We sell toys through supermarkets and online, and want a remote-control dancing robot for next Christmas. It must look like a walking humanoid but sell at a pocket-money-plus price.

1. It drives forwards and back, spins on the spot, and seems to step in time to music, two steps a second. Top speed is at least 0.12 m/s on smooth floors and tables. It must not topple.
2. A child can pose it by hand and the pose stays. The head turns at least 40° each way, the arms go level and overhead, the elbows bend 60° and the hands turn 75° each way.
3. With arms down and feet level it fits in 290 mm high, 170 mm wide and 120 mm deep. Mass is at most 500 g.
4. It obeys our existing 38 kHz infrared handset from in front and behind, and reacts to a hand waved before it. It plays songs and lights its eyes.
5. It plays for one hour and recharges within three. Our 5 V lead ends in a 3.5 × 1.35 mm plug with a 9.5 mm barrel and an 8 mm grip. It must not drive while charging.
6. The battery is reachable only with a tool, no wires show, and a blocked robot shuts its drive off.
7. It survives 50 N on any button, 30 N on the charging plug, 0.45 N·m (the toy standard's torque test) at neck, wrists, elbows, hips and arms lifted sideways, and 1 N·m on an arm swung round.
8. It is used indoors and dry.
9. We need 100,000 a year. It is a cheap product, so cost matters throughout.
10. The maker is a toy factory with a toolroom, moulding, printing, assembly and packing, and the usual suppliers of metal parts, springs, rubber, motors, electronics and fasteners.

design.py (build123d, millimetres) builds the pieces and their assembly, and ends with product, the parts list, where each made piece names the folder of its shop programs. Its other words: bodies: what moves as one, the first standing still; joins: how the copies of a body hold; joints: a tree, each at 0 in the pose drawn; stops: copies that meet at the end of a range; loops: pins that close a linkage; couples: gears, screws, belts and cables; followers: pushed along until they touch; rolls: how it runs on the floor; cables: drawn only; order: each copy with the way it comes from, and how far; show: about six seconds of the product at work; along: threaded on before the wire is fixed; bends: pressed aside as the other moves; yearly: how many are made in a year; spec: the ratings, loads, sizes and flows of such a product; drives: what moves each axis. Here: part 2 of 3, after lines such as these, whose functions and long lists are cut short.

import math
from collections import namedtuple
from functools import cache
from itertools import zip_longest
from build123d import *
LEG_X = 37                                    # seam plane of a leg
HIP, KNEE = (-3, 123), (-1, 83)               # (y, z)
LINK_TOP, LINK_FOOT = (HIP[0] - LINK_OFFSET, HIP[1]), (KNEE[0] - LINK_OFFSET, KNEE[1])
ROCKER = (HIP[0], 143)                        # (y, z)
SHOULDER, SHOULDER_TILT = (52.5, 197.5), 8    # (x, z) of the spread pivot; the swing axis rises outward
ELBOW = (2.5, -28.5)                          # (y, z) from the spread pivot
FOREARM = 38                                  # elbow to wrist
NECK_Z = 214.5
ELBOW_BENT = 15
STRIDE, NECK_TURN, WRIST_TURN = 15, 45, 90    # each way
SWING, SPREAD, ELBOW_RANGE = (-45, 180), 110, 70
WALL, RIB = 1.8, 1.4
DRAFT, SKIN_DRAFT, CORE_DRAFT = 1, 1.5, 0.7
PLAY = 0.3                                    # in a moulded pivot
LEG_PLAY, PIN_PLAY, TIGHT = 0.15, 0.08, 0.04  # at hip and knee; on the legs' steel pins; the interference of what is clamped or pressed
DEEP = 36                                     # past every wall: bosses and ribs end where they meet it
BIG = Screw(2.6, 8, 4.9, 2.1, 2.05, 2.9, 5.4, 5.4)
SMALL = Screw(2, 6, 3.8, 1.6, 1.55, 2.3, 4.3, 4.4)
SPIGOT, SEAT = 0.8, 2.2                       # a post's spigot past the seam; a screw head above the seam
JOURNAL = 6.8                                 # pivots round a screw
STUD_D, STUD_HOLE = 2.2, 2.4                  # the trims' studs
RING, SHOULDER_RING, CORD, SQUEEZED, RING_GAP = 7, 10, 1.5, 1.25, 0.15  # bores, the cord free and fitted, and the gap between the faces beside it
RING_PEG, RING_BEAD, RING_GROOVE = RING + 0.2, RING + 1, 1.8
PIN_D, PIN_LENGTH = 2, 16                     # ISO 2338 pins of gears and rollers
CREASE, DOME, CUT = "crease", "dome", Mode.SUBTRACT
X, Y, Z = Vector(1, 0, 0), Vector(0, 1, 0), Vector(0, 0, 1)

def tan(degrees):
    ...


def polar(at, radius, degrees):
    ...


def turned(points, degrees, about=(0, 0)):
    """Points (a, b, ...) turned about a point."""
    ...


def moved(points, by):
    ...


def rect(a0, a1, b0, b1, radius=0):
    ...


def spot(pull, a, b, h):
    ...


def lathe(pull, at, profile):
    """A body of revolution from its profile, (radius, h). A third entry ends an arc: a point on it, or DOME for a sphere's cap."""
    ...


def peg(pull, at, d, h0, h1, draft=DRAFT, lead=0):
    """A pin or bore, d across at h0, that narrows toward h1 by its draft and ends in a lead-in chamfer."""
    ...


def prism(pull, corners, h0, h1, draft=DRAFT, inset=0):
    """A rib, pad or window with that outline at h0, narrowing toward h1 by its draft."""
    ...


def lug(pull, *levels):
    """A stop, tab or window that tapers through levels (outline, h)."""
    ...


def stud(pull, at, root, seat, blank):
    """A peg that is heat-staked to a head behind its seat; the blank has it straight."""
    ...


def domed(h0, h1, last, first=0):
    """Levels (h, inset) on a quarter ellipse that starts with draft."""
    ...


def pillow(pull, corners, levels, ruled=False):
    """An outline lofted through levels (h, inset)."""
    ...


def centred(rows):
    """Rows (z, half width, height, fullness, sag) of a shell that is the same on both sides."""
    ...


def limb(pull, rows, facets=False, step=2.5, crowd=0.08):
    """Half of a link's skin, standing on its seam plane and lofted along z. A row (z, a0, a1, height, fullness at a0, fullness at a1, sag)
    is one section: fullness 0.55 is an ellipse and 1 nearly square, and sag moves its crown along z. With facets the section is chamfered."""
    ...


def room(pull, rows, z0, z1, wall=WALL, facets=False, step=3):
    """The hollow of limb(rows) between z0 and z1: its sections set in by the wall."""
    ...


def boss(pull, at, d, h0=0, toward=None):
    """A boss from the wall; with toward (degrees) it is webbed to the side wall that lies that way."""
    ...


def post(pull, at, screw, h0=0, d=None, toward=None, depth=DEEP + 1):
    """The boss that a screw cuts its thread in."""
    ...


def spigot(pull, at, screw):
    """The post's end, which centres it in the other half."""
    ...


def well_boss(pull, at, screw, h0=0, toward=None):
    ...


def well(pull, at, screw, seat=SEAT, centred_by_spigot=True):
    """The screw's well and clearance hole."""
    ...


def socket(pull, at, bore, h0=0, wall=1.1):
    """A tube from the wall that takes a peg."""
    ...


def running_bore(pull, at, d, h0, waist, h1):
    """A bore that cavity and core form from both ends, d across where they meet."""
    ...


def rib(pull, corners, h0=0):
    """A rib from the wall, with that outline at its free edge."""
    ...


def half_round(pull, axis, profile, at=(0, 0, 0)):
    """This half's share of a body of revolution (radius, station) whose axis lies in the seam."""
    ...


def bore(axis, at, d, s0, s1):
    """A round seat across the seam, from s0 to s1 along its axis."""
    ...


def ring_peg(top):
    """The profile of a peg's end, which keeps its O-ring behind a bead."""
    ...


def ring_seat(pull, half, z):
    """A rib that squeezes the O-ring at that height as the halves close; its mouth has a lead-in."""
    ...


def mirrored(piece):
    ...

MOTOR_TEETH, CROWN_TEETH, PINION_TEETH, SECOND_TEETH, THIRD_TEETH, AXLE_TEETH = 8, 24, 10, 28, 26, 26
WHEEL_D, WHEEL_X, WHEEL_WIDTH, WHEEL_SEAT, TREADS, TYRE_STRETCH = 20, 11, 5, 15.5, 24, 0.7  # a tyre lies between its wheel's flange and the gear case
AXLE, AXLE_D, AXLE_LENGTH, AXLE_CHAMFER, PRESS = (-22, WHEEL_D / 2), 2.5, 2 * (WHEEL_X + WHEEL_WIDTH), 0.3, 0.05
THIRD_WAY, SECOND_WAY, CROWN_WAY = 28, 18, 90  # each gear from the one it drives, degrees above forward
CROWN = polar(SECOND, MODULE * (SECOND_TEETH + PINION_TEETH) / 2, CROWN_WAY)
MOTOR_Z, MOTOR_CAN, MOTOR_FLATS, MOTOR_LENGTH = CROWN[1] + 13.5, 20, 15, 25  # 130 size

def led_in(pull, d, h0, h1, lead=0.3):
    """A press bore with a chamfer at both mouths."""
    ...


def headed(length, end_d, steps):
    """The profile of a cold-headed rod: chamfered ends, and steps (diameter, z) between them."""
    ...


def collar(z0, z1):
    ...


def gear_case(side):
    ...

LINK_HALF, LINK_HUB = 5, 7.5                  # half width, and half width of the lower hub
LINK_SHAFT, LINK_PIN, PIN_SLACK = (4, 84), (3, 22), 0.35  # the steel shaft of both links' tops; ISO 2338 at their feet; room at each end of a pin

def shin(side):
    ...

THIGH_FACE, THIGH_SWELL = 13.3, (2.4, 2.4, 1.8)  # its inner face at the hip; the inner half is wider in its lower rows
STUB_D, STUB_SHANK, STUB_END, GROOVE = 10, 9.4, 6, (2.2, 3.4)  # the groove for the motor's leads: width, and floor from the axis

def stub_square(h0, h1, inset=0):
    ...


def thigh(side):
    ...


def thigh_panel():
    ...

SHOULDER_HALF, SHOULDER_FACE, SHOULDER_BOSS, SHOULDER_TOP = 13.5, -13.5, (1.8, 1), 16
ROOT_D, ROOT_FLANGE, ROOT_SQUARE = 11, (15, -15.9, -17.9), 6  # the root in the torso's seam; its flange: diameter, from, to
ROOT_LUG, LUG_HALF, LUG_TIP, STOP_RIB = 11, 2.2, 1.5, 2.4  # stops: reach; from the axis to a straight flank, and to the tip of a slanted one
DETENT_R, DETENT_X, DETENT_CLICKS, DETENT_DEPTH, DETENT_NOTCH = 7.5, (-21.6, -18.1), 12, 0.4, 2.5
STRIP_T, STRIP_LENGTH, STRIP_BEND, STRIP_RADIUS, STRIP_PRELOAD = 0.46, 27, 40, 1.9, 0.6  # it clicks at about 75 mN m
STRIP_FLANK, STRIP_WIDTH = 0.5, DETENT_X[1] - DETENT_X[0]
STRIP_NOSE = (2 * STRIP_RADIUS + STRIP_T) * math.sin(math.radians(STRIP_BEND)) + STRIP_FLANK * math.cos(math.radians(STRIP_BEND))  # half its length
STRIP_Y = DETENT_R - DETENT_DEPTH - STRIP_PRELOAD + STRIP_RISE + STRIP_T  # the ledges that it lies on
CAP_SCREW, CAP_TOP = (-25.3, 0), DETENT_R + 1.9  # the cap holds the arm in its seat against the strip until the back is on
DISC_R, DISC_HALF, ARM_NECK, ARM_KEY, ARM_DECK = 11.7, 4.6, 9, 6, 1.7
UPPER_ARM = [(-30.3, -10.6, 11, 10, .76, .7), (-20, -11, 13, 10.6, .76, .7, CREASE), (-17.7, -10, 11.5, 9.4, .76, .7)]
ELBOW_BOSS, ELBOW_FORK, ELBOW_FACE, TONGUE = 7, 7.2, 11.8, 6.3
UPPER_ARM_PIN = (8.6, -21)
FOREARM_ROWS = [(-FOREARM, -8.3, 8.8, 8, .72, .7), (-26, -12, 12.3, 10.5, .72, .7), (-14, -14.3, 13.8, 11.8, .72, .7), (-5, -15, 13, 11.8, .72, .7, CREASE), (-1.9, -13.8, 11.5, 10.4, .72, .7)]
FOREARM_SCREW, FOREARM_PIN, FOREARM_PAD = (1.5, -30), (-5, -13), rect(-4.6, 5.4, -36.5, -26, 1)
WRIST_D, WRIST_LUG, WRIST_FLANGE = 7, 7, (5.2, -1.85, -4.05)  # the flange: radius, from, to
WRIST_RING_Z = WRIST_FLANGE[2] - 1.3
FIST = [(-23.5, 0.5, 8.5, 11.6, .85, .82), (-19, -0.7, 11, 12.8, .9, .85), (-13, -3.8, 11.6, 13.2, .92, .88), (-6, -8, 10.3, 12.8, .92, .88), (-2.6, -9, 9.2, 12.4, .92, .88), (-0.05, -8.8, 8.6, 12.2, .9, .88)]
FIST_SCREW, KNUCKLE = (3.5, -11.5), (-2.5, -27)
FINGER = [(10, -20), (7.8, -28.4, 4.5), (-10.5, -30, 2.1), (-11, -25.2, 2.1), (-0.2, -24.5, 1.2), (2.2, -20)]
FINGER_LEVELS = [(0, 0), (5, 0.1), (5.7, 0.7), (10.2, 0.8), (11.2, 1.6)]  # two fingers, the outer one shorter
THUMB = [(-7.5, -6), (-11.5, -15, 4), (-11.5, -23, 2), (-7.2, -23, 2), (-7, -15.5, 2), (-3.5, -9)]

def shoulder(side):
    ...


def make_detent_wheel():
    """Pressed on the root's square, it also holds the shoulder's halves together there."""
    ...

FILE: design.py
def make_arm_cap():
    """Drawn about the right spread pivot."""
    half, (x, z) = JOURNAL / 2 + 0.2, CAP_SCREW
    with BuildPart() as cap:
        add(prism(-Y, [(x - half, z - half, half), (DETENT_X[1] - 0.4, z - half, 0.5), (DETENT_X[1] - 0.4, z + half, 0.5), (x - half, z + half, half)], CAP_TOP, CAP_TOP - 2.7))
        add(peg(-Y, CAP_SCREW, 2 * half - 0.2, CAP_TOP - 2.7, 0, CORE_DRAFT))
        add(bore(X, (0, 0, 0), 2 * DETENT_R + LEG_PLAY, DETENT_X[0] - 0.1, 0), mode=CUT)
        add(well(-Y, CAP_SCREW, SMALL), mode=CUT)
    return cap.part


def make_detent_strip():
    """A leaf with a nose, lying along x with the nose up."""
    middle = STRIP_RADIUS + STRIP_T / 2
    with BuildPart() as strip:
        with BuildSketch(Plane.XZ):
            with BuildLine():
                run = Line((-STRIP_LENGTH / 2, STRIP_T / 2), (-STRIP_NOSE, STRIP_T / 2))
                for turn, length in ((STRIP_BEND, STRIP_FLANK), (-2 * STRIP_BEND, STRIP_FLANK), (STRIP_BEND, STRIP_LENGTH / 2 - STRIP_NOSE)):
                    bend = JernArc(run @ 1, run % 1, middle, turn)
                    run = Line(bend @ 1, bend @ 1 + (bend % 1) * length)
            trace(line_width=STRIP_T)
        extrude(amount=STRIP_WIDTH / 2, both=True)
    return strip.part


def make_arm_pivot():
    """The upper arm's deck is wedged between its neck and its head, and the halves clamp its key."""
    top, key, ring = UPPER_ARM[-1][0], ARM_KEY / 2, SHOULDER_RING / 2
    deck = lambda x, z: (x, z - abs(x) * tan(SKIN_DRAFT))
    under, reach, floor = top - ARM_DECK + TIGHT, key + 2.6, DISC_HALF + RING_GAP - SQUEEZED
    head_half = [deck(reach - 0.6, under), (reach, under - 0.6), (reach, under - 2)]
    with BuildPart() as pivot:
        add(bore(Z, (0, 0, 0), ARM_NECK, top - 0.2, -DISC_R + 2))
        add(prism(Y, [deck(-reach, top), (0, top), deck(reach, top), (reach, top - 1), (-reach, top - 1)], -reach, reach, 0), mode=CUT)
        for pull in (Y, -Y):
            add(lathe(pull, (0, 0), [(0, 0), (DISC_R, 0), (DISC_R - 0.15, DISC_HALF - 0.8), (DISC_R - 0.9, DISC_HALF), (0, DISC_HALF)]))
            add(prism(pull, rect(-key, key, under - 0.5, top + 1), 0, key, 0.5))
            add(prism(pull, [(0, under), *head_half, *((-x, z) for x, z in head_half[::-1])], 0, key + 2, 0.5))
            add(lathe(pull, (0, 0), [(ring, floor), (ring + RING_GROOVE - 0.1, floor), (ring + RING_GROOVE, DISC_HALF), (ring - 0.1, DISC_HALF)]), mode=CUT)
        add(lathe(Y, (0, 0), [(8, -2.8), (9.8, -2.8), (9.95, 5), (7.85, 5)]), mode=CUT)
        add(prism(Y, rect(-2.2, 2.2, top + 1.6, -DISC_R - 0.4, 1), -2.4, 5, -2), mode=CUT)
        add(running_bore(Y, (0, 0), JOURNAL + 0.2, -5, 0, 5), mode=CUT)
    return pivot.part


def elbow_wedge(at, way):
    """The opening in front of the elbow, of which each link gives half."""
    return [at, polar(at, 25, way * ELBOW_RANGE / 2), (at[0] + 25, at[1] - way * 5), (at[0], at[1] - way * 5)]


@cache
def upper_arm(side):
    pull, outer, top, key = X * side, side > 0, UPPER_ARM[-1][0], (ARM_KEY - TIGHT) / 2
    fork, floor, groove = ELBOW_FORK + RING_GAP, ELBOW_FORK + SQUEEZED, RING / 2 + RING_GROOVE
    with BuildPart() as hollow:
        add(room(pull, UPPER_ARM, UPPER_ARM[0][0] - 1, top - ARM_DECK, 1.6, facets=True))
        add(boss(pull, UPPER_ARM_PIN, 4, toward=0), mode=CUT)
    with BuildPart() as half:
        add(limb(pull, UPPER_ARM, facets=True))
        add(hollow.part, mode=CUT)
        add(prism(pull, elbow_wedge(ELBOW, 1), 0, 14), mode=CUT)
        add(lathe(pull, ELBOW, [(0, 0), (JOURNAL / 2, 0), (RING / 2, floor), (groove - 0.05, floor), (groove, fork), (ELBOW_BOSS - 0.1, fork), (ELBOW_BOSS, ELBOW_FACE - 2.6),
                                (ELBOW_BOSS - 0.15, ELBOW_FACE - 0.8), (ELBOW_BOSS - 0.9, ELBOW_FACE), (4.7, ELBOW_FACE), (4.3, ELBOW_FACE - 0.7), (0, ELBOW_FACE - 0.7)]))
        add(prism(pull, rect(-key - 0.06, key + 0.06, top - 2.5, top + 1), 0, key), mode=CUT)
        if outer:
            add([spigot(pull, ELBOW, SMALL), peg(pull, UPPER_ARM_PIN, 2, 0, -2.2, lead=0.3)])
            add(peg(pull, ELBOW, SMALL.pilot, 0, ELBOW_FACE - 2.4, 0.6), mode=CUT)
        else:
            add([well(pull, ELBOW, SMALL), peg(pull, UPPER_ARM_PIN, 2.12, 0, 2.8)], mode=CUT)
    return half.part


@cache
def forearm(side):
    """Drawn straight, about the elbow."""
    pull, outer, wedge = X * side, side > 0, elbow_wedge((0, 0), -1)
    r, top, end = WRIST_FLANGE
    tongue = [(-10.6, -9), (-10.6, 1.2, 2), (-7.8, 5.6, 2), (TONGUE, TONGUE, TONGUE - 0.3), (TONGUE, -9)]
    with BuildPart() as hollow:
        add(room(pull, FOREARM_ROWS, 1.7 - FOREARM, FOREARM_ROWS[-1][0] - 1.6, 1.6, facets=True))
        add([prism(pull, wedge, -1, 14, -DRAFT, inset=-1.6), boss(pull, (0, 0), 2 * ELBOW_BOSS + 3.8, ELBOW_FORK - 1.6)], mode=CUT)
        add(prism(pull, tongue, 0, ELBOW_FORK - 1.6, inset=1.4))
        add([(post if outer else well_boss)(pull, FOREARM_SCREW, SMALL), boss(pull, FOREARM_PIN, 4) if outer else socket(pull, FOREARM_PIN, 2.1)], mode=CUT)
    with BuildPart() as half:
        add(skin := limb(pull, FOREARM_ROWS, facets=True))
        if not outer:
            add(prism(pull, FOREARM_PAD, 6, 14, 3) & Pos(pull * 0.6) * skin)
        add(prism(pull, wedge, 0, 14, -DRAFT), mode=CUT)
        add(prism(pull, tongue, 0, ELBOW_FORK))
        add(boss(pull, (0, 0), 2 * ELBOW_BOSS + 0.6, ELBOW_FORK), mode=CUT)
        add(hollow.part, mode=CUT)
        add(peg(pull, (0, 0), RING + LEG_PLAY, 4, 9, 0), mode=CUT)
        add(half_round(pull, Z, [(0, 1), (WRIST_D / 2, 1), (WRIST_D / 2, top + 0.04), (r, top), (r, end + 0.04), *ring_peg(end), (0, end - 3.5)], (0, 0, -FOREARM)))
        add(half_round(pull, Z, [(0, 0), (1.6, -0.1), (1.6, end - 1.8), (0, end - 1.9)], (0, 0, -FOREARM)), mode=CUT)
        if outer:
            add(prism(pull, rect(-LUG_HALF, LUG_HALF, end + 0.07 - FOREARM, top - 0.03 - FOREARM), 3.8, WRIST_LUG, CORE_DRAFT))
            add([spigot(pull, FOREARM_SCREW, SMALL), peg(pull, FOREARM_PIN, 2, 0, -2.2, lead=0.3)])
        else:
            add(well(pull, FOREARM_SCREW, SMALL), mode=CUT)
    return half.part


@cache
def fist(side):
    """Drawn about the wrist."""
    pull, front = Y * side, side > 0
    with BuildPart() as hollow:
        add(room(pull, FIST, FIST[0][0] + 1.8, FIST[-1][0] - 1.6, 1.6))
        add((post if front else well_boss)(pull, FIST_SCREW, SMALL), mode=CUT)
        add(prism(pull, [(7.5, -20), (6.3, -26.9, 2), (-8.8, -28.2, 0.7), (-8.9, -26.7, 0.7), (2, -25.6, 1), (3.5, -20)], 0, 4.5))
        add(prism(pull, [(7, -18), (5.9, -26.4, 2), (2.3, -26.6, 1), (2.3, -18)], 0, 9))
        add(rib(pull, rect(-LUG_HALF - STOP_RIB - 0.2, -LUG_HALF - 0.02, WRIST_RING_Z, 0), WRIST_FLANGE[0] + 0.1), mode=CUT)  # the wrist's stop
        add(ring_seat(pull, 12, WRIST_RING_Z), mode=CUT)
    with BuildPart() as half:
        add(limb(pull, FIST))
        add(pillow(pull, FINGER, FINGER_LEVELS, ruled=True))
        add(pillow(pull, THUMB, domed(0, 11, 1.3)) if front else peg(pull, KNUCKLE, 4.2, 4.9, FINGER_LEVELS[-1][0] + 0.8, lead=0.6))
        add(hollow.part, mode=CUT)
        add(bore(Z, (0, 0, 0), WRIST_D + PLAY, -2.4, 1), mode=CUT)
        add(spigot(pull, FIST_SCREW, SMALL) if front else well(pull, FIST_SCREW, SMALL), mode=Mode.ADD if front else CUT)
    return half.part


# ---------------------------------------------------------------- torso and pelvis
# Rows: z, half width, depth, fullness, sag.
TORSO_BACK = centred([(111, 13, 11, .6), (112.5, 19, 17.5, .6), (116, 22.2, 23, .68), (122, 22.5, 27.5, .84), (130, 22.5, 29.5, .95), (138.5, 22.5, 29.5, .97, CREASE),
                      (139.7, 30.6, 29.7, .74, CREASE), (145.5, 30.6, 29.5, .74, CREASE), (146.8, 27.6, 26.7, .7, CREASE), (151, 27.1, 26, .7, CREASE), (152.3, 25, 23.7, .66, CREASE),
                      (156, 25, 23, .66), (162, 28.5, 23.8, .66, -1), (170, 34.3, 26, .66, -3.5), (180, 39.5, 28.2, .65, -8.5, CREASE), (181.5, 40, 30, .65, -8.5, CREASE),
                      (190, 41.8, 32.3, .65, -4.5), (200, 41, 31.7, .66, 0), (207, 38.6, 29.3, .69, 0.5), (210.6, 36.2, 26.8, .72, 0.5, CREASE), (213, 30.5, 23, .74), (NECK_Z, 23, 18, .74)])
TORSO_FRONT = centred([(111, 13, 9, .6), (112.5, 19, 13.5, .62), (116, 22.2, 17.5, .72), (122, 22.5, 20, .84), (130, 22.5, 21.5, .92), (138.5, 22.5, 22, .92, CREASE),
                       (139.7, 30.6, 24.5, .72, CREASE), (145.5, 30.6, 24.5, .72, CREASE), (146.8, 25, 20.5, .66, CREASE), (152.3, 25, 20.5, .66, CREASE),
                       (156, 25, 20.7, .66), (162, 28.5, 22.3, .66), (170, 34.3, 25.5, .66), (180, 39.5, 28, .68), (181.5, 40, 28.3, .68),
                       (190, 41.8, 29, .7), (200, 41, 27.5, .72), (207, 38.6, 22.5, .72), (210.6, 36.2, 17.8, .72, CREASE), (213, 30.5, 13.3, .72), (NECK_Z, 23, 10.8, .7)])
COLLAR = centred([(208.5, 26, 21.5, .78), (211.3, 29.4, 24.8, .78, CREASE), (220.3, 24.3, 22.6, .87)])
COLLAR_DISH = centred([(NECK_Z + 0.05, 25.2, 21.8, .8), (222, 21.2, 20.3, .88)])
COLLAR_ROOM = centred([(207, 27, 23.2, .78), (NECK_Z - WALL - 0.1, 26.4, 22.4, .79)])
PELVIS_PLATE = centred([(118, 10, 24.4, .55), (124, 14, 28.6, .6), (131, 17, 30, .66), (139.5, 18, 30, .68)])
BACK_SHIELD = [(-14, 176), (-11.8, 166.5, 2), (0, 163.8, 8), (11.8, 166.5, 2), (14, 176)]
BACK_STUD, JACK_PAD = Plane((30, -19.3, 175), z_dir=(0.65, -0.62, -0.44)), rect(-23.5, -10.8, 180.5, 191.3, 1)
WAIST_FIN = [(23, 153.4), (27.3, 153.4, 0.8), (27.6, 156.3, 1), (32, 161, 1.2), (30.8, 164.3), (25, 164.3)]
WAIST_BUMP = [(23, 153.4), (27.3, 153.4, 0.8), (27.6, 156.3, 1), (30.2, 159, 1), (28.6, 162), (25, 162)]
BACK_CRESCENT, PELVIS_PANEL = [(21.5, 174), (24.3, 169.3, 4), (27, 167.8, 2), (30.5, 168.8), (27.6, 171, 3), (26.6, 174.5)], rect(-18.5, -1, 125, 134.5, 0.6)
TORSO_SCREWS = [(25.6, 202), (-25.6, 202), (0, 132.4)]
JACK, JACK_SIZE, JACK_FACE = (-19.3, 186.3), (6, 7, 11), 27  # for a 3.5 x 1.35 barrel plug
JACK_NOSE, JACK_MOUTH, JACK_RECESS, JACK_DEPTH = 5, JACK_FACE + 1.5, 8.4, 10  # the nose is flush with a recess for the plug's grip, so that its 9.5 mm barrel goes home
JACK_SCREW, JACK_WASHER, JACK_BACK = (JACK[0], JACK[1] + 6), (2.7, 8, 0.8), JACK_FACE - JACK_SIZE[2]  # the washer takes the plug's push
NECK_D, NECK_FLANGE, NECK_LUG, NECK_HOLE = 14, 10, 12.5, 3.4  # the leads' tie rests on the rim of that hole
NECK_UNDER, NECK_FLANGE_T = NECK_Z - WALL - 0.5, 2.7  # the flange's top, and its thickness
NECK_RING_Z = NECK_UNDER - NECK_FLANGE_T - 1.3
HIP_PAD = [(4.5, -6.5, 3.5), (4.5, 6.5, 3.5), (0, 6.8), (-7.5, 6.3, 3), (-19.3, 3.8, 3.3), (-19.3, -3.8, 3.3), (-7.5, -6.3, 3), (0, -6.8)]  # (y, z from the hip)
HIP_PLATE_X, LEVER_X, STOP_RADIUS, STOP_D = (17.9, 19.9, 23.4), (15.9, 17.7), 10, 3
CROSS_SHAFT, ROCKER_ROD, FORK = (4, 70), 39, (1.42, 4.2)  # hardened; a length of the axles' wire; half the fork's slot and width
LINK_SLEEVE = 6.6
SLEEVE_D, SLEEVE_HALF, SLEEVE_PIN = 5.8, 3.3, 4
BEAM, PELVIS_SCREW = (-13.4, 1.2, 146.5, 153.3), (-9.9, 149.9)  # the hip plates meet in this beam, which carries the rocker
HIP_EAR = [(7.5, -2, 1), (7.5, 30.4, 3), (-13.5, 30.4, 3.4), (-15, 22, 3), (-15, -2)]  # (y, z from the hip)
WINDOWS, WINDOW_D, BUTTON, BUTTON_D, CHEST_SEAT = [(x, 184) for x in (-10, 0, 10)], 7, (0, 197), 9, 23.5
SWITCH_SIZE, SWITCH_PLUNGER, SWITCH_TRAVEL = (6, 6, 3.5), (3.5, 5), 0.25  # 6 x 6 x 5 tactile switch
BUTTON_GAP, EMITTER_SLEEVE = 0.5, (4, 5, 7.5)  # the gap keeps the switch open at any tolerance
SENSOR_BOARD, SENSOR_Y, SENSOR_SCREWS = (-15.5, 15.5, 178, 203), 17, [(-12, 199), (12, 199)]
MAIN_BOARD, MAIN_Y, MAIN_SCREWS = (-22, 22, 155.5, 198.5), 0.5, [(x, z) for x in (-19.4, 19.4) for z in (158.5, 195.5)]
BOARD_T, BOARD_HOLE, BOARD_RADIUS = 1.6, 2.2, 1.5
CELL, CELL_Z, CELL_SWELL = (30, 6, 37), 170, 1  # 603035 pouch with its protection board; the room that it may swell into
TRAY_Y, TRAY_WALL, TRAY_SCREWS, TRAY_WINDOW = 3.3, 1.4, [(-19.9, 175), (19.9, 175)], (-7.5, 154.3)  # its floor keeps the board's pins and heat off the cell
PAD_SIZE, PAD_T, PAD_Z = (26, 28, 1), 1, 173  # foam tape between tray and cell
CELL_AT = (0, TRAY_Y + TRAY_WALL + PAD_T + CELL[1] / 2, CELL_Z)
CHEST_TRIM_END, WINDOW_PLATE, BUTTON_FLANGE = 12, (CHEST_SEAT + 0.2, CHEST_SEAT + 1.5), CHEST_SEAT - 1.2
CHEST_TRIM = [(-7, 221), (-11, 205, 4), (-24, 197, 4), (-21, 176, 5), (0, 168.5, 8), (21, 176, 5), (24, 197, 4), (11, 205, 4), (7, 221)]
CHEST_OPENING = [(-4.5, 203, 3), (-17, 190, 4), (-16, 179, 4), (0, 176, 8), (16, 179, 4), (17, 190, 4), (4.5, 203, 3)]
CHEST_STUDS = dict.fromkeys([(-19.8, 184), (19.8, 184), (0, 172.8)], 22.7)  # place, and the seat of the head
WAIST_STUDS = dict.fromkeys([(-13, 149.2), (13, 149.2)], 15.2)
WAIST_TRIM = centred([(147, 27.3, 22.9, .68), (151.3, 27.3, 22.9, .68)])


def shoulder_place(side):
    return Pos(side * SHOULDER[0], 0, SHOULDER[1]) * Rot(0, -side * SHOULDER_TILT, 0)


def at_shoulders(*features):
    """Features drawn about the right spread pivot, at both shoulders."""
    right = [shoulder_place(1) * feature for feature in features]
    return right + [feature.mirror(Plane.YZ) for feature in right]


def both_sides(*features):
    return [*features, *(feature.mirror(Plane.YZ) for feature in features)]


def hip_openings():
    return both_sides(prism(X, moved(HIP_PAD, (0, HIP[1])), HIP_PLATE_X[0] - 0.8, 26, 0, inset=-0.02))


def seam_openings():
    """Where arms and head lie in the seam."""
    return [*at_shoulders(bore(X, (0, 0, 0), ROOT_D + PLAY, -17, -12)), bore(Z, (0, 0, NECK_Z), NECK_D + PLAY, -3, 2)]


def shoulder_seat(pull, wall=0):
    return at_shoulders(prism(pull, rect(SHOULDER_FACE - PLAY - wall, 5, -25, 25), -1, DEEP, -0.6))


def make_torso_back():
    pull, stop = -Y, -LUG_HALF - 0.03
    width, height, _ = JACK_SIZE
    jack = rect(JACK[0] - width / 2, JACK[0] + width / 2, JACK[1] - height / 2, JACK[1] + height / 2)
    with BuildPart() as hollow:
        add(room(pull, TORSO_BACK, 111 + WALL, NECK_Z - WALL, step=1.6))
        add(limb(pull, COLLAR_ROOM, facets=True))
        add(shoulder_seat(pull, WALL), mode=CUT)
        add([well_boss(pull, at, BIG) for at in TORSO_SCREWS], mode=CUT)
        add(at_shoulders(rib(pull, rect(ROOT_FLANGE[2] + 0.2, -13, stop - STOP_RIB, stop), ROOT_FLANGE[0] / 2 + 0.5)), mode=CUT)  # stops the raised arm
        add(hip_openings())
        inner = HIP_PLATE_X[0] - 0.2
        add(both_sides(lug(pull, *((rect(inner - 1.6 - more, inner + more - lead, HIP[1] + 6 - more, HIP[1] + 11 + more), h) for more, lead, h in ((0, 0.6, 12), (0.02, 0, 13.2), (0.3, 0, DEEP))))), mode=CUT)  # centres the pelvis
        add(ring_seat(pull, 7.5, NECK_RING_Z), mode=CUT)
        add([prism(pull, jack, JACK_BACK + 2, DEEP, -CORE_DRAFT, inset=-1.4), boss(pull, JACK_SCREW, BIG.post + 0.4, JACK_BACK), boss(pull, JACK, JACK_RECESS + 3, JACK_FACE - 0.2)], mode=CUT)
        add(prism(pull, jack, JACK_FACE, JACK_BACK - 1, -CORE_DRAFT, inset=-0.1))
        add(peg(pull, JACK_SCREW, BIG.pilot, JACK_BACK, JACK_BACK + BIG.length + 0.5, 0.6))
    with BuildPart() as shell:
        add(skin := limb(pull, TORSO_BACK))
        add(prism(pull, JACK_PAD, 20, DEEP) & Pos(0, -0.5, 0) * skin)
        add(both_sides(prism(pull, BACK_CRESCENT, 10, 27, 3) & Pos(0, -0.9, 0) * skin, prism(X, PELVIS_PANEL, 19, 24, 0) & Pos(0.45, 0, 0) * skin, prism(pull, WAIST_BUMP, 0, 3.5, 10)))
        add(limb(pull, COLLAR, facets=True))
        add(limb(pull, COLLAR_DISH, facets=True), mode=CUT)
        add(prism(X, [(1, 215.6), (-19, 220), (-19, 225), (1, 225)], -DEEP, DEEP, 0), mode=CUT)  # the collar falls toward the seam
        add(limb(pull, PELVIS_PLATE, facets=True) & rib(pull, rect(-20, 20, 110, 145), 22))
        add(prism(pull, BACK_SHIELD, 22, 27.3, 12))
        add(both_sides(BACK_STUD * lathe(Z, (0, 0), [(0, -2.4), (8.5, -2.4), (3.8, 0.3), (3, 0.3), (0, 1.15, DOME)])))
        add(shoulder_seat(pull), mode=CUT)
        add(hollow.part, mode=CUT)
        add([well(pull, at, BIG) for at in TORSO_SCREWS] + [peg(pull, JACK, JACK_NOSE + 0.2, JACK_FACE - 1, DEEP, 0), peg(pull, JACK, JACK_RECESS, JACK_MOUTH, DEEP, -3)], mode=CUT)
        add(seam_openings(), mode=CUT)
    return shell.part


def make_torso_front():
    pull, swing = Y, math.radians(-SWING[0])
    stop = -ROOT_LUG * math.sin(swing) - LUG_TIP * math.cos(swing) - 0.03
    turn = math.radians(NECK_TURN)
    neck_stop = NECK_LUG * math.sin(turn) + LUG_TIP * math.cos(turn) + 0.03
    end, cap = STRIP_LENGTH / 2, (shoulder_place(1) * Pos(spot(Y, *CAP_SCREW, 0))).position
    caps = [(way * cap.X, cap.Z) for way in (1, -1)]
    with BuildPart() as hollow:
        add(room(pull, TORSO_FRONT, 111 + WALL, NECK_Z - WALL, step=1.6))
        add(shoulder_seat(pull, WALL), mode=CUT)
        add([post(pull, at, BIG, depth=15) for at in TORSO_SCREWS], mode=CUT)
        add(at_shoulders(rib(pull, rect(ROOT_FLANGE[2] + 0.2, -13, -end - 1, stop), 3)), mode=CUT)
        add([post(pull, at, SMALL, depth=9) for at in caps] + [post(pull, at, SMALL, TRAY_Y + TRAY_WALL, depth=9) for at in TRAY_SCREWS], mode=CUT)
        for way, beyond in ((1, 4), (-1, 1.5)):  # seats for the ends of the detent strips
            seat = rib(pull, rect(DETENT_X[0] - 1.5, -13, way * (end - 1.1), way * (end + beyond)), STRIP_Y - 2)
            add(at_shoulders(seat - prism(pull, rect(DETENT_X[0] - 0.1, DETENT_X[1] + 0.1, 0, way * (end + 0.15)), STRIP_Y, 0, -2)), mode=CUT)
        add(both_sides(rib(pull, rect(neck_stop, neck_stop + STOP_RIB, NECK_UNDER - NECK_FLANGE_T, NECK_Z), 3.5)), mode=CUT)
        add(hip_openings())
        add(ring_seat(pull, 7.5, NECK_RING_Z), mode=CUT)
        add([post(pull, (x, z), SMALL, MAIN_Y, toward=90 - math.copysign(90, x) if z < 170 else None, depth=9) for x, z in MAIN_SCREWS] + [post(pull, at, SMALL, SENSOR_Y) for at in SENSOR_SCREWS], mode=CUT)
        add(both_sides(rib(pull, rect(6.3, 6.3 + RIB, CELL_Z - CELL[2] / 2 + 2, SENSOR_BOARD[2] - 1), CELL_AT[1] + CELL[1] / 2 + CELL_SWELL)), mode=CUT)  # they keep a loose cell off the sensor board
        add([rib(pull, rect(WINDOWS[0][0] - 4.9, WINDOWS[2][0] + 4.9, WINDOWS[0][1] - 4.9, WINDOWS[0][1] + 4.9, 4.9), WINDOW_PLATE[1]), boss(pull, BUTTON, BUTTON_D + 3, CHEST_SEAT)], mode=CUT)
        add([boss(pull, at, STUD_HOLE + 2.4, seat) for at, seat in (CHEST_STUDS | WAIST_STUDS).items()], mode=CUT)
    with BuildPart() as shell:
        add(limb(pull, TORSO_FRONT))
        add(both_sides(prism(pull, WAIST_FIN, 0, 6, 6)))
        add(shoulder_seat(pull), mode=CUT)
        add(hollow.part, mode=CUT)
        add([spigot(pull, at, BIG) for at in TORSO_SCREWS] + [spigot(pull, at, SMALL) for at in caps])
        add([peg(pull, at, WINDOW_D, CHEST_SEAT + 1, DEEP, -0.6) for at in WINDOWS] + [peg(pull, BUTTON, BUTTON_D + PLAY, CHEST_SEAT - 1, DEEP, -0.6)], mode=CUT)
        add([peg(pull, at, STUD_HOLE, seat - 1, DEEP, 0) for at, seat in (CHEST_STUDS | WAIST_STUDS).items()], mode=CUT)
        add(seam_openings(), mode=CUT)
    return shell.part


def chest(by):
    """The front of the torso, grown by so much."""
    return limb(Y, [(z + by * min(max((z - 195) / 15, 0), 1), a0 - by, a1 + by, depth + by, *rest) for z, a0, a1, depth, *rest in TORSO_FRONT])


def make_chest_trim(blank=False):
    with BuildPart() as trim:
        add(chest(1.8))
        add(prism(Y, CHEST_TRIM, CHEST_TRIM_END, DEEP), mode=Mode.INTERSECT)
        add([chest(0.15), prism(Y, CHEST_OPENING, 10, DEEP, -DRAFT)], mode=CUT)
        add([stud(Y, at, 28.5, seat, blank) & chest(1) for at, seat in CHEST_STUDS.items()])
    return trim.part


def make_waist_trim(blank=False):
    with BuildPart() as trim:
        add(limb(Y, WAIST_TRIM))
        add(limb(Y, centred([(145, 25.15, 20.65, .66), (153, 25.15, 20.65, .66)])), mode=CUT)
        add([stud(Y, at, 19.8, seat, blank) for at, seat in WAIST_STUDS.items()])
    return trim.part


def make_sensor_window():
    (back, seat), r, sleeve = WINDOW_PLATE, WINDOW_D / 2, EMITTER_SLEEVE[1] / 2 + 0.15
    with BuildPart() as window:
        add(lathe(Y, (0, 0), [(0, 28), (r - 1.35, 28), (r - 1.3, seat - 0.3), (sleeve, seat - 0.3), (sleeve + 0.05, back), (r + 1.1, back), (r + 1.05, seat), (r - 0.1, seat), (r - 0.15, 28.6), (0, 29.6, DOME)]))
    return window.part


def make_power_button():
    r, stem = BUTTON_D / 2, SENSOR_Y + SWITCH_PLUNGER[1] + BUTTON_GAP
    with BuildPart() as button:
        add(lathe(Y, (0, 0), [(0, stem), (1.2, stem), (1.3, 27.8), (r - 1.4, 27.6), (r - 1.25, BUTTON_FLANGE), (r + 1.3, BUTTON_FLANGE), (r + 1.25, CHEST_SEAT), (r, CHEST_SEAT), (r - 0.1, 28.7), (0, 29.5, DOME)]))
    return button.part


@cache
def hip_plate(side):
    """Half of the pelvis, drawn for the right: the hip's bore, the sleeve of the links' shaft, the curved slot that ends the stride, and half of the rocker's bearing."""
    inner, ear, outer = HIP_PLATE_X
    shoulder, r, (y, z) = LEG_X - LINK_HALF - PLAY, (LINK_SHAFT[0] - TIGHT) / 2, LINK_TOP
    with BuildPart() as plate:
        add(prism(X, moved(HIP_EAR, (0, HIP[1])), inner, ear))
        add(prism(Z, [(ear, -9), (ear, -16.2), (ear - 1.2, -16.2)], HIP[1] - 3, BEAM[2] - 2, 0), mode=CUT)  # follows the pelvis's wall
        add(prism(X, moved(HIP_PAD, (0, HIP[1])), inner, outer, 0.6))
        add([peg(X, LINK_TOP, LINK_SLEEVE + 0.2, outer, shoulder, CORE_DRAFT), peg(X, LINK_TOP, LINK_SLEEVE + 0.6, inner, 0, 0.6)])
        add(prism(X, rect(y - 0.8, y + 0.8, z + 2, z + 4.2), outer, shoulder - 0.3))
        back, front, low, high = BEAM
        add(prism(X, [(back, low, 3.3), (front, low, 1), (front, high, 1), (back, high, 3.3)], inner, 0, 0.55))
        add(lathe(X, LINK_TOP, [(0, 0), (r + 0.5, 0), (r + 0.2, 0.4), (r, outer - 2.9), (r, outer), (r + 0.08, shoulder), (0, shoulder)]), mode=CUT)
        add(running_bore(X, HIP, STUB_D + LEG_PLAY - 0.07, inner - 1, (inner + outer) / 2, outer + 1), mode=CUT)
        add(prism(X, rect(ROCKER[0] - 8.2, ROCKER[0] + 8.2, ROCKER[1] - 1.8, ROCKER[1] + 1.8, 1.5), inner, ear, -DRAFT), mode=CUT)  # for the rod's end
        add(prism(X, rect(ROCKER[0] - 3.1, front - 1.6, low + 1.6, high - 1.6, 0.5), SLEEVE_PIN / 2 + 1.6, ear, -0.55), mode=CUT)
        add(bore(Z, (0, *ROCKER), SLEEVE_PIN + LEG_PLAY, SLEEVE_HALF, 12), mode=CUT)
        if side > 0:
            add(spigot(X, PELVIS_SCREW, SMALL))
            add([peg(X, PELVIS_SCREW, SMALL.pilot, 0, 6, 0.6), peg(X, PELVIS_SCREW, 2.8, 6, ear, -0.6)], mode=CUT)
        else:
            add(well(X, PELVIS_SCREW, SMALL), mode=CUT)
        with BuildSketch(Plane.YZ.offset(inner)):
            with BuildLine(mode=Mode.PRIVATE) as path:
                CenterArc(HIP, STOP_RADIUS, 90 - STRIDE + 0.5, 2 * STRIDE - 1)
            SlotArc(path.line.edge(), STOP_D + 0.25)
        extrude(amount=ear - inner, mode=CUT)
    return plate.part


def make_hip_stub():
    """Drawn about the hip's axis, for the right leg."""
    (inner, outer), end, face = LEVER_X, LEG_X + STUB_END, LEG_X - THIGH_FACE
    arm, r, shank, shaft = ROCKER[1] - HIP[1], STUB_D / 2, STUB_SHANK / 2, (CROSS_SHAFT[0] + PIN_PLAY / 2) / 2
    seat, pilot = CROSS_SHAFT[1] / 2 + PIN_SLACK, BIG.pilot / 2
    mouth = shaft + (seat - inner) * tan(0.52)
    with BuildPart() as stub:
        add(prism(X, [(-7.5, -6.4, 6), (7.5, -6.4, 6), (FORK[1], arm + 2.4, 1), (-FORK[1], arm + 2.4, 1)], inner, outer))
        add(lathe(X, (0, 0), [(0, outer), (r, outer), (r - 0.07, face), (shank, face), (shank - 0.12, LEG_X - 0.9), (shank - 0.5, LEG_X - 0.5), (0, LEG_X - 0.5)]))
        add(Pos(LEG_X, 0, 0) * stub_square(-0.5, STUB_END))
        add(peg(X, (0, STOP_RADIUS), STOP_D, outer, HIP_PLATE_X[1] - 0.2, lead=0.3))
        add(prism(X, rect(-FORK[0], FORK[0], arm - 2, arm + 6), inner, outer + 0.1, -20), mode=CUT)  # the fork for the rocker's rod
        add(prism(X, rect(-GROOVE[0] / 2, GROOVE[0] / 2, -9, -GROOVE[1]), inner, LEG_X - 0.5, -0.55), mode=CUT)
        add(lathe(X, (0, 0), [(0, inner), (mouth + 0.3, inner), (mouth, inner + 0.3), (shaft, seat), (pilot - 0.08, seat), (pilot, end), (0, end)]), mode=CUT)
    return stub.part


ROD_PROFILE = headed(ROCKER_ROD, AXLE_D, collar(SLEEVE_D / 2, SLEEVE_D / 2 + 1.2))


def make_rocker_rod():
    """Knurled under the sleeve, which is pressed up to its collar."""
    with BuildPart() as rod:
        add(lathe(Z, (0, 0), ROD_PROFILE))
    return rod.part


def make_rocker_sleeve():
    """It hangs by its head in the pelvis's beam."""
    r, pin, top = SLEEVE_D / 2, SLEEVE_PIN / 2, BEAM[3] - ROCKER[1]
    with BuildPart() as sleeve:
        add(lathe(Z, (0, 0), [(0, -2.8), (r, -2.75), (r, SLEEVE_HALF), (pin, SLEEVE_HALF + 0.05), (pin, top), (r, top + 0.05), (r, top + 1.2), (0, top + 1.3)]))
        add(led_in(X, AXLE_D - PRESS, -r, r, 0.5), mode=CUT)
    return sleeve.part


def make_cell_tray():
    """A flat, walled pocket; the cell lies in it unloaded."""
    floor, (width, thick, length), (x, z) = TRAY_Y + TRAY_WALL, CELL, TRAY_WINDOW
    pocket, rim = rect(-width / 2 - 0.3, width / 2 + 0.3, CELL_Z - length / 2 - 0.3, CELL_Z + length / 2 + 0.3, 0.4), floor + PAD_T + thick
    with BuildPart() as tray:
        add(prism(Y, pocket, TRAY_Y, rim, inset=-TRAY_WALL - 0.1))
        add(prism(Y, rect(TRAY_SCREWS[0][0] - 3, TRAY_SCREWS[1][0] + 3, TRAY_SCREWS[0][1] - 3, TRAY_SCREWS[0][1] + 3, 2.5), TRAY_Y, floor))
        add(prism(Y, pocket, floor, rim + 1, -DRAFT), mode=CUT)
        add([peg(Y, at, SMALL.clear, TRAY_Y, floor, -DRAFT) for at in TRAY_SCREWS], mode=CUT)
        add(prism(Y, rect(x - 3.5, x + 3.5, z - 2.6, z + 2.6, 0.8), TRAY_Y, floor, -DRAFT), mode=CUT)  # passes the cell's plug
    return tray.part


# ---------------------------------------------------------------- head
HEAD_Z, HEAD_HALF, HEAD_BACK, HEAD_FRONT, HEAD_HIGH, HEAD_BASE = 236.6, 21.7, 23.3, 24.2, 23.5, NECK_Z + 0.1
HEAD_SCREW, HEAD_PIN = (0, 255.2), (11, 223)
GRILLE, GRILLE_RINGS, GRILLE_HOLE = (0, 235), ((0, 1), (4.2, 6), (8.2, 12)), 1.8
CROWN_GROOVES = (4.5, 8.5, 12.2)              # their distances from the middle
SPEAKER_D, SPEAKER_FACE = 27, 13
EAR, EAR_R, EAR_BACK, EAR_FACE = (0, 229), 6.2, 16, 24.6
EAR_BAR = [(-3.6, 231), (3.6, 231), (3.9, 245.3, 1), (0, 247.6, 1.5), (-3.9, 245.3, 1)]
VISOR = [(-14, 245.5, 4), (-15.5, 235, 4), (-6, 230.5, 8), (6, 230.5, 8), (15.5, 235, 4), (14, 245.5, 4)]
VISOR_SEAT, VISOR_FLOOR, VISOR_STUDS = 12, 10.4, [(0, 243.2), (0, 232.8)]
EYES, EYE_BOARD, EYE_Y, EYE_SCREW = [(-8.5, 239), (8.5, 239)], (-13, 13, 233, 244), 5, (0, 238)


def skull(side, by=0, base=HEAD_BASE):
    """Half of the head's skin, grown by so much."""
    high, depth = HEAD_HIGH + by, (HEAD_FRONT if side > 0 else HEAD_BACK) + by
    first, last = math.asin((base - HEAD_Z) / high), math.radians(86)
    angles = [first + (last - first) * k / 24 for k in range(25)]
    return limb(Y * side, centred([(HEAD_Z + high * math.sin(a), (HEAD_HALF + by) * math.cos(a), depth * math.cos(a), .555) for a in angles]))


def crown_groove(x):
    """A shallow groove over the crown, which fades toward the back."""
    top, radius = HEAD_HIGH * math.sqrt(1 - (x / HEAD_HALF) ** 2), 1.6
    sweep = 1.14 * top
    return Solid.make_torus(sweep, radius, Plane((x * 1.05, 0, HEAD_Z + top + radius - 0.75 - sweep), z_dir=X, x_dir=-Z))

@cache
def head(side):
    pull, front = Y * side, side > 0
    with BuildPart() as hollow:
        add(skull(side, -WALL, HEAD_BASE + WALL))
        add((post if front else well_boss)(pull, HEAD_SCREW, SMALL, toward=90), mode=CUT)
        add(both_sides(rib(pull, rect(EAR_BACK - 1.7, 23, 235.6, 237.6), 4.2) - prism(pull, rect(EAR_BACK - 0.1, EAR_BACK + 1.4, 234, 240), 7.5, 0, -2)), mode=CUT)  # slotted for the ears' tabs
        if front:
            add(prism(pull, VISOR, VISOR_FLOOR, DEEP, -DRAFT, inset=-1.5), mode=CUT)
            add([post(pull, EYE_SCREW, SMALL, EYE_Y), *both_sides(boss(pull, HEAD_PIN, 4, toward=-45), rib(pull, rect(3.6, 5, EYE_BOARD[2], EYE_BOARD[3]), EYE_Y))], mode=CUT)
        else:
            r = SPEAKER_D / 2 + 0.08
            add(lathe(pull, GRILLE, [(r + 0.1, SPEAKER_FACE - 2.5), (r + 1.4, SPEAKER_FACE - 2.5), (r + 1.7, 25), (r - 1.5, 25), (r - 1.2, SPEAKER_FACE), (r, SPEAKER_FACE)]), mode=CUT)
            add(both_sides(boss(pull, HEAD_PIN, 4.4, toward=-45)), mode=CUT)
    with BuildPart() as shell:
        add(skull(side))
        add([crown_groove(way * x) for x in CROWN_GROOVES for way in (1, -1)], mode=CUT)
        add(hollow.part, mode=CUT)
        r, under, below = NECK_D / 2, NECK_UNDER, NECK_UNDER - NECK_FLANGE_T
        add(half_round(pull, Z, [(0, HEAD_BASE + 1), (r, HEAD_BASE + 1), (r, under + 0.1), (NECK_FLANGE, under), (NECK_FLANGE, below + 0.1), *ring_peg(below), (0, below - 3.5)]))
        add(lathe(Z, (0, 0), [(0, below - 4), (NECK_HOLE / 2, below - 4), (NECK_HOLE / 2, under - 0.5), (r - WALL, under - 0.4), (r - WALL, HEAD_BASE - 0.2), (NECK_HOLE / 2, HEAD_BASE), (NECK_HOLE / 2, HEAD_BASE + 3), (0, HEAD_BASE + 3)]), mode=CUT)
        add(both_sides(prism(X, EAR_BAR, EAR_BACK, 26, 0, inset=-0.1), peg(X, EAR, 2 * EAR_R + 0.2, EAR_BACK - 1.6, 26, 0)), mode=CUT)
        if front:
            add([spigot(pull, HEAD_SCREW, SMALL), *both_sides(peg(pull, HEAD_PIN, 2, 0, -2.2, lead=0.3))])
            add(lug(pull, (rect(-LUG_TIP - 5, LUG_TIP + 5, below + 0.12, under - 0.02), NECK_LUG - 5), (rect(-LUG_TIP, LUG_TIP, below + 0.2, under - 1.3), NECK_LUG)))
            add(prism(pull, VISOR, VISOR_SEAT, DEEP, -DRAFT, inset=-0.1), mode=CUT)
            add([peg(pull, at, d, VISOR_SEAT - 2, VISOR_SEAT + 1, 0) for places, d in ((EYES, 5), (VISOR_STUDS, STUD_HOLE)) for at in places], mode=CUT)
        else:
            add([well(pull, HEAD_SCREW, SMALL), *both_sides(peg(pull, HEAD_PIN, 2.12, 0, 2.8))], mode=CUT)
            add([peg(pull, polar(GRILLE, radius, 90 + 360 * k / count), GRILLE_HOLE, 18, 25, -0.6) for radius, count in GRILLE_RINGS for k in range(count)], mode=CUT)
    return shell.part


def make_ear():
    back, face = EAR_BACK, EAR_FACE
    with BuildPart() as ear:
        add(pillow(X, EAR_BAR, [(back, 0), (face - 2.9, 0.15), (face - 1.5, 1.3)], ruled=True))
        add(lathe(X, EAR, [(0, back), (EAR_R, back), (EAR_R - 0.15, face - 1), (EAR_R - 1, face), (4, face), (3.5, face - 0.6), (0, face + 0.5, DOME)]))
        add(prism(X, rect(-6.8, 6.8, 234.6, 238.6, 1), back, back + 1.3))  # tabs
        add([peg(X, EAR, 2 * EAR_R - 2.8, back, face - 2, 2), prism(X, EAR_BAR, back, face - 3, inset=1.4)], mode=CUT)
    return ear.part


def make_visor(blank=False):
    with BuildPart() as hollow:
        add(skull(1, -1.2, 220))
        add(prism(Y, VISOR, VISOR_SEAT - 1, DEEP, inset=1.3), mode=Mode.INTERSECT)
        add([boss(Y, at, STUD_HOLE + 0.6, VISOR_SEAT) for at in VISOR_STUDS], mode=CUT)
    with BuildPart() as visor:
        add(skull(1, 0.3))
        add(prism(Y, VISOR, VISOR_SEAT, DEEP), mode=Mode.INTERSECT)
        add(hollow.part, mode=CUT)
        add([stud(Y, at, VISOR_SEAT, VISOR_FLOOR, blank) for at in VISOR_STUDS])
    return visor.part


# ---------------------------------------------------------------- boards and bought parts
MAIN_Z, SENSOR_Z, EYE_Z = ((board[2] + board[3]) / 2 for board in (MAIN_BOARD, SENSOR_BOARD, EYE_BOARD))
PLUGS = {"speaker": (-10, 195), "eyes": (-3, 195), "jack": (-17.5, 187), "left motor": (-13.4, 159), "right motor": (13.4, 159)}  # (x, z) on the main board
CELL_PLUG, SENSOR_PLUG = (0, 159.5), (7.5, 195)
PLUG_SIZE, CELL_PLUG_SIZE, SENSOR_PLUG_SIZE = (4.25, 3.2, 5.7), (5.9, 4.5, 8), (10.5, 3.2, 5.7)  # Molex PicoBlade 2, JST PH 2, PicoBlade 7
SENSOR_LEADS, EYE_LEADS, TIE = (0, 191), (1.8, 242.3), (0, 0, HEAD_BASE + WALL + 1.8)
SENSOR_LINES = ["AWAKE", "GND", "IR_IN", "KEY", "IR_LEFT", "IR_RIGHT", "LAMP"]  # from left to right; pin 1 of each socket is its left one
PAD_PITCH, PLUG_PITCH, CELL_PITCH = 3, 1.25, 2


def board(size, screws):
    x0, x1, z0, z1 = size
    with BuildPart() as plate:
        with BuildSketch():
            RectangleRounded(x1 - x0, z1 - z0, BOARD_RADIUS)
            with Locations(*[(x, z - (z0 + z1) / 2) for x, z in screws]):
                Circle(BOARD_HOLE / 2, mode=CUT)
        extrude(amount=BOARD_T)
    return plate.part


def make_main_board():
    return board(MAIN_BOARD, MAIN_SCREWS)


def make_sensor_board():
    return board(SENSOR_BOARD, SENSOR_SCREWS)


def make_eye_board():
    return board(EYE_BOARD, [EYE_SCREW])


def make_plug(size):
    """A keyed socket with its lead's plug in it."""
    with BuildPart() as plug:
        Box(size[0], size[1], size[2] - 1.5, align=(Align.CENTER, Align.CENTER, Align.MIN))
        Box(size[0] - 0.6, size[1] - 0.8, size[2], align=(Align.CENTER, Align.CENTER, Align.MIN))
    return plug.part


def make_switch():
    with BuildPart() as switch:
        Box(*SWITCH_SIZE, align=(Align.CENTER, Align.CENTER, Align.MIN))
        add(peg(Z, (0, 0), SWITCH_PLUNGER[0] + 0.1, 2 - SWITCH_TRAVEL, 4, 0), mode=CUT)
    return switch.part


def make_switch_plunger():
    with BuildPart() as plunger:
        add(peg(Z, (0, 0), SWITCH_PLUNGER[0], 2, SWITCH_PLUNGER[1], 0))
    return plunger.part


def make_cell():
    with BuildPart() as cell:
        Box(*CELL)
        fillet(cell.edges().filter_by(Axis.Z), 1.5)
    return cell.part


def make_cell_pad():
    with BuildPart() as pad:
        with BuildSketch():
            RectangleRounded(*PAD_SIZE)
        extrude(amount=PAD_T / 2, both=True)
    return pad.part


def make_jack():
    with BuildPart() as jack:
        Box(*JACK_SIZE, align=(Align.CENTER, Align.CENTER, Align.MAX))
        mouth = JACK_MOUTH - JACK_FACE
        add(peg(Z, (0, 0), JACK_NOSE, 0, mouth, 0, 0.2))
        add(lathe(Z, (0, 0), [(0.65, mouth - JACK_DEPTH), (1.9, mouth - JACK_DEPTH), (1.9, mouth), (0, mouth), (0, mouth - 1), (0.65, mouth - 1.4)]), mode=CUT)
    return jack.part


def make_speaker():
    r = SPEAKER_D / 2
    with BuildPart() as speaker:
        add(lathe(Z, (0, 0), [(0, -0.6), (4, -1.4), (r - 1.4, -0.5), (r - 1.4, 0), (r, 0), (r, -2.2), (8, -3.2), (8, -5), (0, -5)]))
    return speaker.part


def washer(hole, d, thickness):
    with BuildPart() as ring:
        with BuildSketch():
            Circle(d / 2)
            Circle(hole / 2, mode=CUT)
        extrude(amount=thickness)
    return ring.part


def make_ring(bore_d):
    with BuildPart() as ring:
        Torus((bore_d + CORD) / 2, CORD / 2)
    return ring.part


def make_socket_washer():
    return washer(*JACK_WASHER)


def make_emitter_sleeve():
    """Keeps an emitter's light from the receiver beside it."""
    return washer(*EMITTER_SLEEVE)


def make_tie():
    """Drawn tight round the head's four leads, its tail cut off."""
    with BuildPart() as tie:
        Cylinder(2.1, 2.5)
        with Locations((3.2, 0)):
            Box(3.4, 3.6, 3.4)
        Cylinder(1.1, 4, mode=CUT)
    return tie.part


def make_screw(screw):
    r, head, high = screw.d / 2, screw.head / 2, screw.head_height
    with BuildPart() as part:
        add(lathe(Z, (0, 0), [(0, -screw.length), (r / 5, -screw.length), (r, 0.8 * screw.d - screw.length), (r, 0), (head, 0), (head, high * 0.6), (head * 0.67, high), (0, high)]))
        add([prism(Z, turned(rect(-r, r, -r / 4, r / 4), angle), high, high / 3, 6) for angle in (0, 90)], mode=CUT)
    return part.part


def make_pin(d, length):
    with BuildPart() as pin:
        Cylinder(d / 2, length, align=(Align.CENTER, Align.CENTER, Align.MIN))
        chamfer(pin.edges().filter_by(GeomType.CIRCLE), d / 10)
    return pin.part


# ---------------------------------------------------------------- the halves, right and left
def make_right_shin_outer():
    return shin(1)


def make_left_shin_outer():
    return mirrored(shin(1))


def make_right_shin_inner():
    return shin(-1)


def make_left_shin_inner():
    return mirrored(shin(-1))


def make_right_thigh_outer():
    return thigh(1)


def make_left_thigh_outer():
    return mirrored(thigh(1))


def make_right_thigh_inner():
    return thigh(-1)


def make_left_thigh_inner():
    return mirrored(thigh(-1))


def make_right_thigh_panel():
    return thigh_panel()


def make_left_thigh_panel():
    return mirrored(thigh_panel())


def make_right_hip_plate():
    return hip_plate(1)


def make_left_hip_plate():
    return mirrored(hip_plate(-1))


def make_right_shoulder_front():
    return shoulder(1)


def make_left_shoulder_front():
    return mirrored(shoulder(1))


def make_right_shoulder_back():
    return shoulder(-1)


def make_left_shoulder_back():
    return mirrored(shoulder(-1))


def make_right_upper_arm_outer():
    return upper_arm(1)


def make_left_upper_arm_outer():
    return mirrored(upper_arm(1))


def make_right_upper_arm_inner():
    return upper_arm(-1)


def make_left_upper_arm_inner():
    return mirrored(upper_arm(-1))


def make_right_forearm_outer():
    return forearm(1)


def make_left_forearm_outer():
    return mirrored(forearm(1))


def make_right_forearm_inner():
    return forearm(-1)


def make_left_forearm_inner():
    return mirrored(forearm(-1))


def make_right_fist_front():
    return fist(1)


def make_left_fist_front():
    return mirrored(fist(1))


def make_right_fist_back():
    return fist(-1)


def make_left_fist_back():
    return mirrored(fist(-1))


def make_head_front():
    return head(1)


def make_head_back():
    return head(-1)


def make_gear_case():
    return gear_case(-1)


def make_gear_case_lid():
    return gear_case(1)


# ---------------------------------------------------------------- places
SIDES = {"right": 1, "left": -1}


def facing(way, at):
    """A place whose z points that way."""
    return Plane(Vector(at), x_dir=Y if way.X else X, z_dir=way).location


def leg(side, at=(0, 0), x=0):
    return Pos(side * LEG_X + x, *at)


def forearm_place(side):
    return shoulder_place(side) * Pos(0, *ELBOW) * Rot(ELBOW_BENT, 0, 0)


def fist_place(side):
    return forearm_place(side) * Pos(0, 0, -FOREARM)


def meshed(phase, teeth, way, others):
    """The turn of a wheel that lies that way from its pinion."""
    return way + 180 - (180 - (way - phase) * teeth) / others


CROWN_TURN = 180 / CROWN_TEETH
SECOND_TURN = meshed(CROWN_TURN, PINION_TEETH, CROWN_WAY + 180, SECOND_TEETH)
THIRD_TURN = meshed(SECOND_TURN, PINION_TEETH, SECOND_WAY + 180, THIRD_TEETH)
AXLE_TURN = meshed(THIRD_TURN, PINION_TEETH, THIRD_WAY + 180, AXLE_TEETH)
MAIN_FACE, SENSOR_BACK, EYE_BACK = MAIN_Y - BOARD_T, SENSOR_Y - BOARD_T, EYE_Y - BOARD_T

if __name__ == "__main__":
    big, small, pin = make_screw(BIG), make_screw(SMALL), make_pin(PIN_D, PIN_LENGTH)
    both = list(SIDES.values())
    copies = lambda piece, places: [place * piece for place in places]
    across = lambda place, length: place * facing(X, (-length / 2, 0, 0))
    wheels = [leg(s, AXLE) * facing(-X * way, (way * (WHEEL_X + WHEEL_WIDTH), 0, 0)) for s in both for way in both]
    motors = [leg(s, (CROWN[0], MOTOR_Z)) for s in both]
    assembly = Compound(children=[
        Location() * make_torso_front(),  # Torso front-1
        Location() * make_torso_back(),  # Torso back-1
        Location() * make_chest_trim(),  # Chest trim-1
        Location() * make_waist_trim(),  # Waist trim-1
        *copies(make_sensor_window(), [Pos(x, 0, z) for x, z in WINDOWS]),  # Sensor window
        *copies(make_emitter_sleeve(), [facing(Y, spot(Y, *at, SENSOR_Y)) for at in WINDOWS[::2]]),  # Emitter sleeve
        Pos(BUTTON[0], 0, BUTTON[1]) * make_power_button(),  # Power button-1
        facing(Y, (0, SENSOR_BACK, SENSOR_Z)) * Rot(0, 0, 180) * make_sensor_board(),  # Sensor board-1
        facing(Y, spot(Y, *BUTTON, SENSOR_Y)) * make_switch(),  # Power switch-1
        facing(Y, spot(Y, *BUTTON, SENSOR_Y)) * make_switch_plunger(),  # Switch plunger-1
        Pos(CELL_AT) * make_cell(),  # Cell-1
        facing(Y, (0, TRAY_Y + TRAY_WALL + PAD_T / 2, PAD_Z)) * make_cell_pad(),  # Cell pad-1
        Location() * make_cell_tray(),  # Cell tray-1
        *copies(small, [facing(-Y, spot(Y, *at, TRAY_Y)) for at in TRAY_SCREWS]),  # Tray screw
        facing(-Y, (0, MAIN_Y, MAIN_Z)) * make_main_board(),  # Main board-1
        *copies(make_plug(PLUG_SIZE), [facing(-Y, spot(Y, *at, MAIN_FACE)) for at in PLUGS.values()]),  # Lead connector
        facing(-Y, spot(Y, *CELL_PLUG, MAIN_FACE)) * make_plug(CELL_PLUG_SIZE),  # Cell connector-1
        facing(-Y, spot(Y, *SENSOR_PLUG, MAIN_FACE)) * make_plug(SENSOR_PLUG_SIZE),  # Sensor connector-1
        facing(-Y, spot(-Y, *JACK, JACK_FACE)) * make_jack(),  # Charging socket-1
        facing(Y, spot(-Y, *JACK_SCREW, JACK_BACK)) * make_socket_washer(),  # Socket washer-1
        facing(Y, spot(-Y, *JACK_SCREW, JACK_BACK - JACK_WASHER[2])) * big,  # Socket screw-1
        *copies(small, [facing(-Y, spot(Y, *at, y)) for places, y in ((SENSOR_SCREWS, SENSOR_BACK), (MAIN_SCREWS, MAIN_FACE), ([EYE_SCREW], EYE_BACK)) for at in places]),  # Board screw
        *copies(big, [facing(-Y, spot(-Y, *at, SEAT)) for at in TORSO_SCREWS]),  # Torso screw
        Location() * make_head_front(),  # Head front-1
        Location() * make_head_back(),  # Head back-1
        Location() * make_visor(),  # Visor-1
        *copies(make_ear(), [Rot(0, 0, 0), Rot(0, 0, 180)]),  # Ear
        facing(Y, (0, EYE_BACK, EYE_Z)) * Rot(0, 0, 180) * make_eye_board(),  # Eye board-1
        facing(-Y, spot(-Y, *GRILLE, SPEAKER_FACE)) * make_speaker(),  # Speaker-1
        facing(-Y, spot(-Y, *HEAD_SCREW, SEAT)) * small,  # Head screw-1
        Pos(0, 0, NECK_RING_Z) * make_ring(RING),  # Neck O-ring-1
        Pos(TIE) * make_tie(),  # Cable tie-1
        shoulder_place(1) * make_right_shoulder_front(),  # Right shoulder front-1
        shoulder_place(1) * make_right_shoulder_back(),  # Right shoulder back-1
        shoulder_place(1) * make_right_upper_arm_outer(),  # Right upper arm outer-1
        shoulder_place(1) * make_right_upper_arm_inner(),  # Right upper arm inner-1
        forearm_place(1) * make_right_forearm_outer(),  # Right forearm outer-1
        forearm_place(1) * make_right_forearm_inner(),  # Right forearm inner-1
        fist_place(1) * make_right_fist_front(),  # Right fist front-1
        fist_place(1) * make_right_fist_back(),  # Right fist back-1
        shoulder_place(-1) * make_left_shoulder_front(),  # Left shoulder front-1
        shoulder_place(-1) * make_left_shoulder_back(),  # Left shoulder back-1
        shoulder_place(-1) * make_left_upper_arm_outer(),  # Left upper arm outer-1
        shoulder_place(-1) * make_left_upper_arm_inner(),  # Left upper arm inner-1
        forearm_place(-1) * make_left_forearm_outer(),  # Left forearm outer-1
        forearm_place(-1) * make_left_forearm_inner(),  # Left forearm inner-1
        fist_place(-1) * make_left_fist_front(),  # Left fist front-1
        fist_place(-1) * make_left_fist_back(),  # Left fist back-1
        *copies(make_arm_pivot(), [shoulder_place(s) for s in both]),  # Arm pivot
        *copies(make_detent_wheel(), [shoulder_place(s) * facing(X * s, (s * (DETENT_X[0] + 0.1), 0, 0)) for s in both]),  # Detent wheel
        *copies(make_detent_strip(), [shoulder_place(s) * facing(-Y, (s * sum(DETENT_X) / 2, STRIP_Y, 0)) * Rot(0, 0, 90) for s in both]),  # Detent strip
        *copies(small, [shoulder_place(s) * facing(-Y, (0, -SEAT, 0)) for s in both]),  # Shoulder screw
        *copies(small, [shoulder_place(s) * facing(-X * s, spot(-X * s, *ELBOW, SEAT)) for s in both]),  # Elbow screw
        *copies(small, [forearm_place(s) * facing(-X * s, spot(-X * s, *FOREARM_SCREW, SEAT)) for s in both]),  # Forearm screw
        *copies(small, [fist_place(s) * facing(-Y, (s * FIST_SCREW[0], -SEAT, FIST_SCREW[1])) for s in both]),  # Fist screw
        *copies(make_ring(RING), [fist_place(s) * Pos(0, 0, WRIST_RING_Z) for s in both]),  # Wrist O-ring
        *copies(make_ring(RING), [shoulder_place(s) * facing(X, spot(X * s * way, *ELBOW, ELBOW_FORK + SQUEEZED / 2)) for s in both for way in both]),  # Elbow O-ring
        *copies(make_ring(SHOULDER_RING), [shoulder_place(s) * facing(Y, Y * way * (DISC_HALF + RING_GAP - SQUEEZED / 2)) for s in both for way in both]),  # Shoulder O-ring
        *copies(make_arm_cap(), [shoulder_place(s) * Rot(0, 90 - 90 * s, 0) for s in both]),  # Arm cap
        *copies(small, [shoulder_place(s) * facing(-Y, (s * CAP_SCREW[0], -SEAT, CAP_SCREW[1])) for s in both]),  # Cap screw
        Location() * make_right_hip_plate(),  # Right hip plate-1
        Location() * make_left_hip_plate(),  # Left hip plate-1
        *copies(make_hip_stub(), [Pos(0, *HIP) * Rot(0, 0, turn) for turn in (0, 180)]),  # Hip stub
        across(Pos(0, *HIP), CROSS_SHAFT[1]) * make_pin(*CROSS_SHAFT),  # Cross shaft-1
        across(Pos(0, *LINK_TOP), LINK_SHAFT[1]) * make_pin(*LINK_SHAFT),  # Link shaft-1
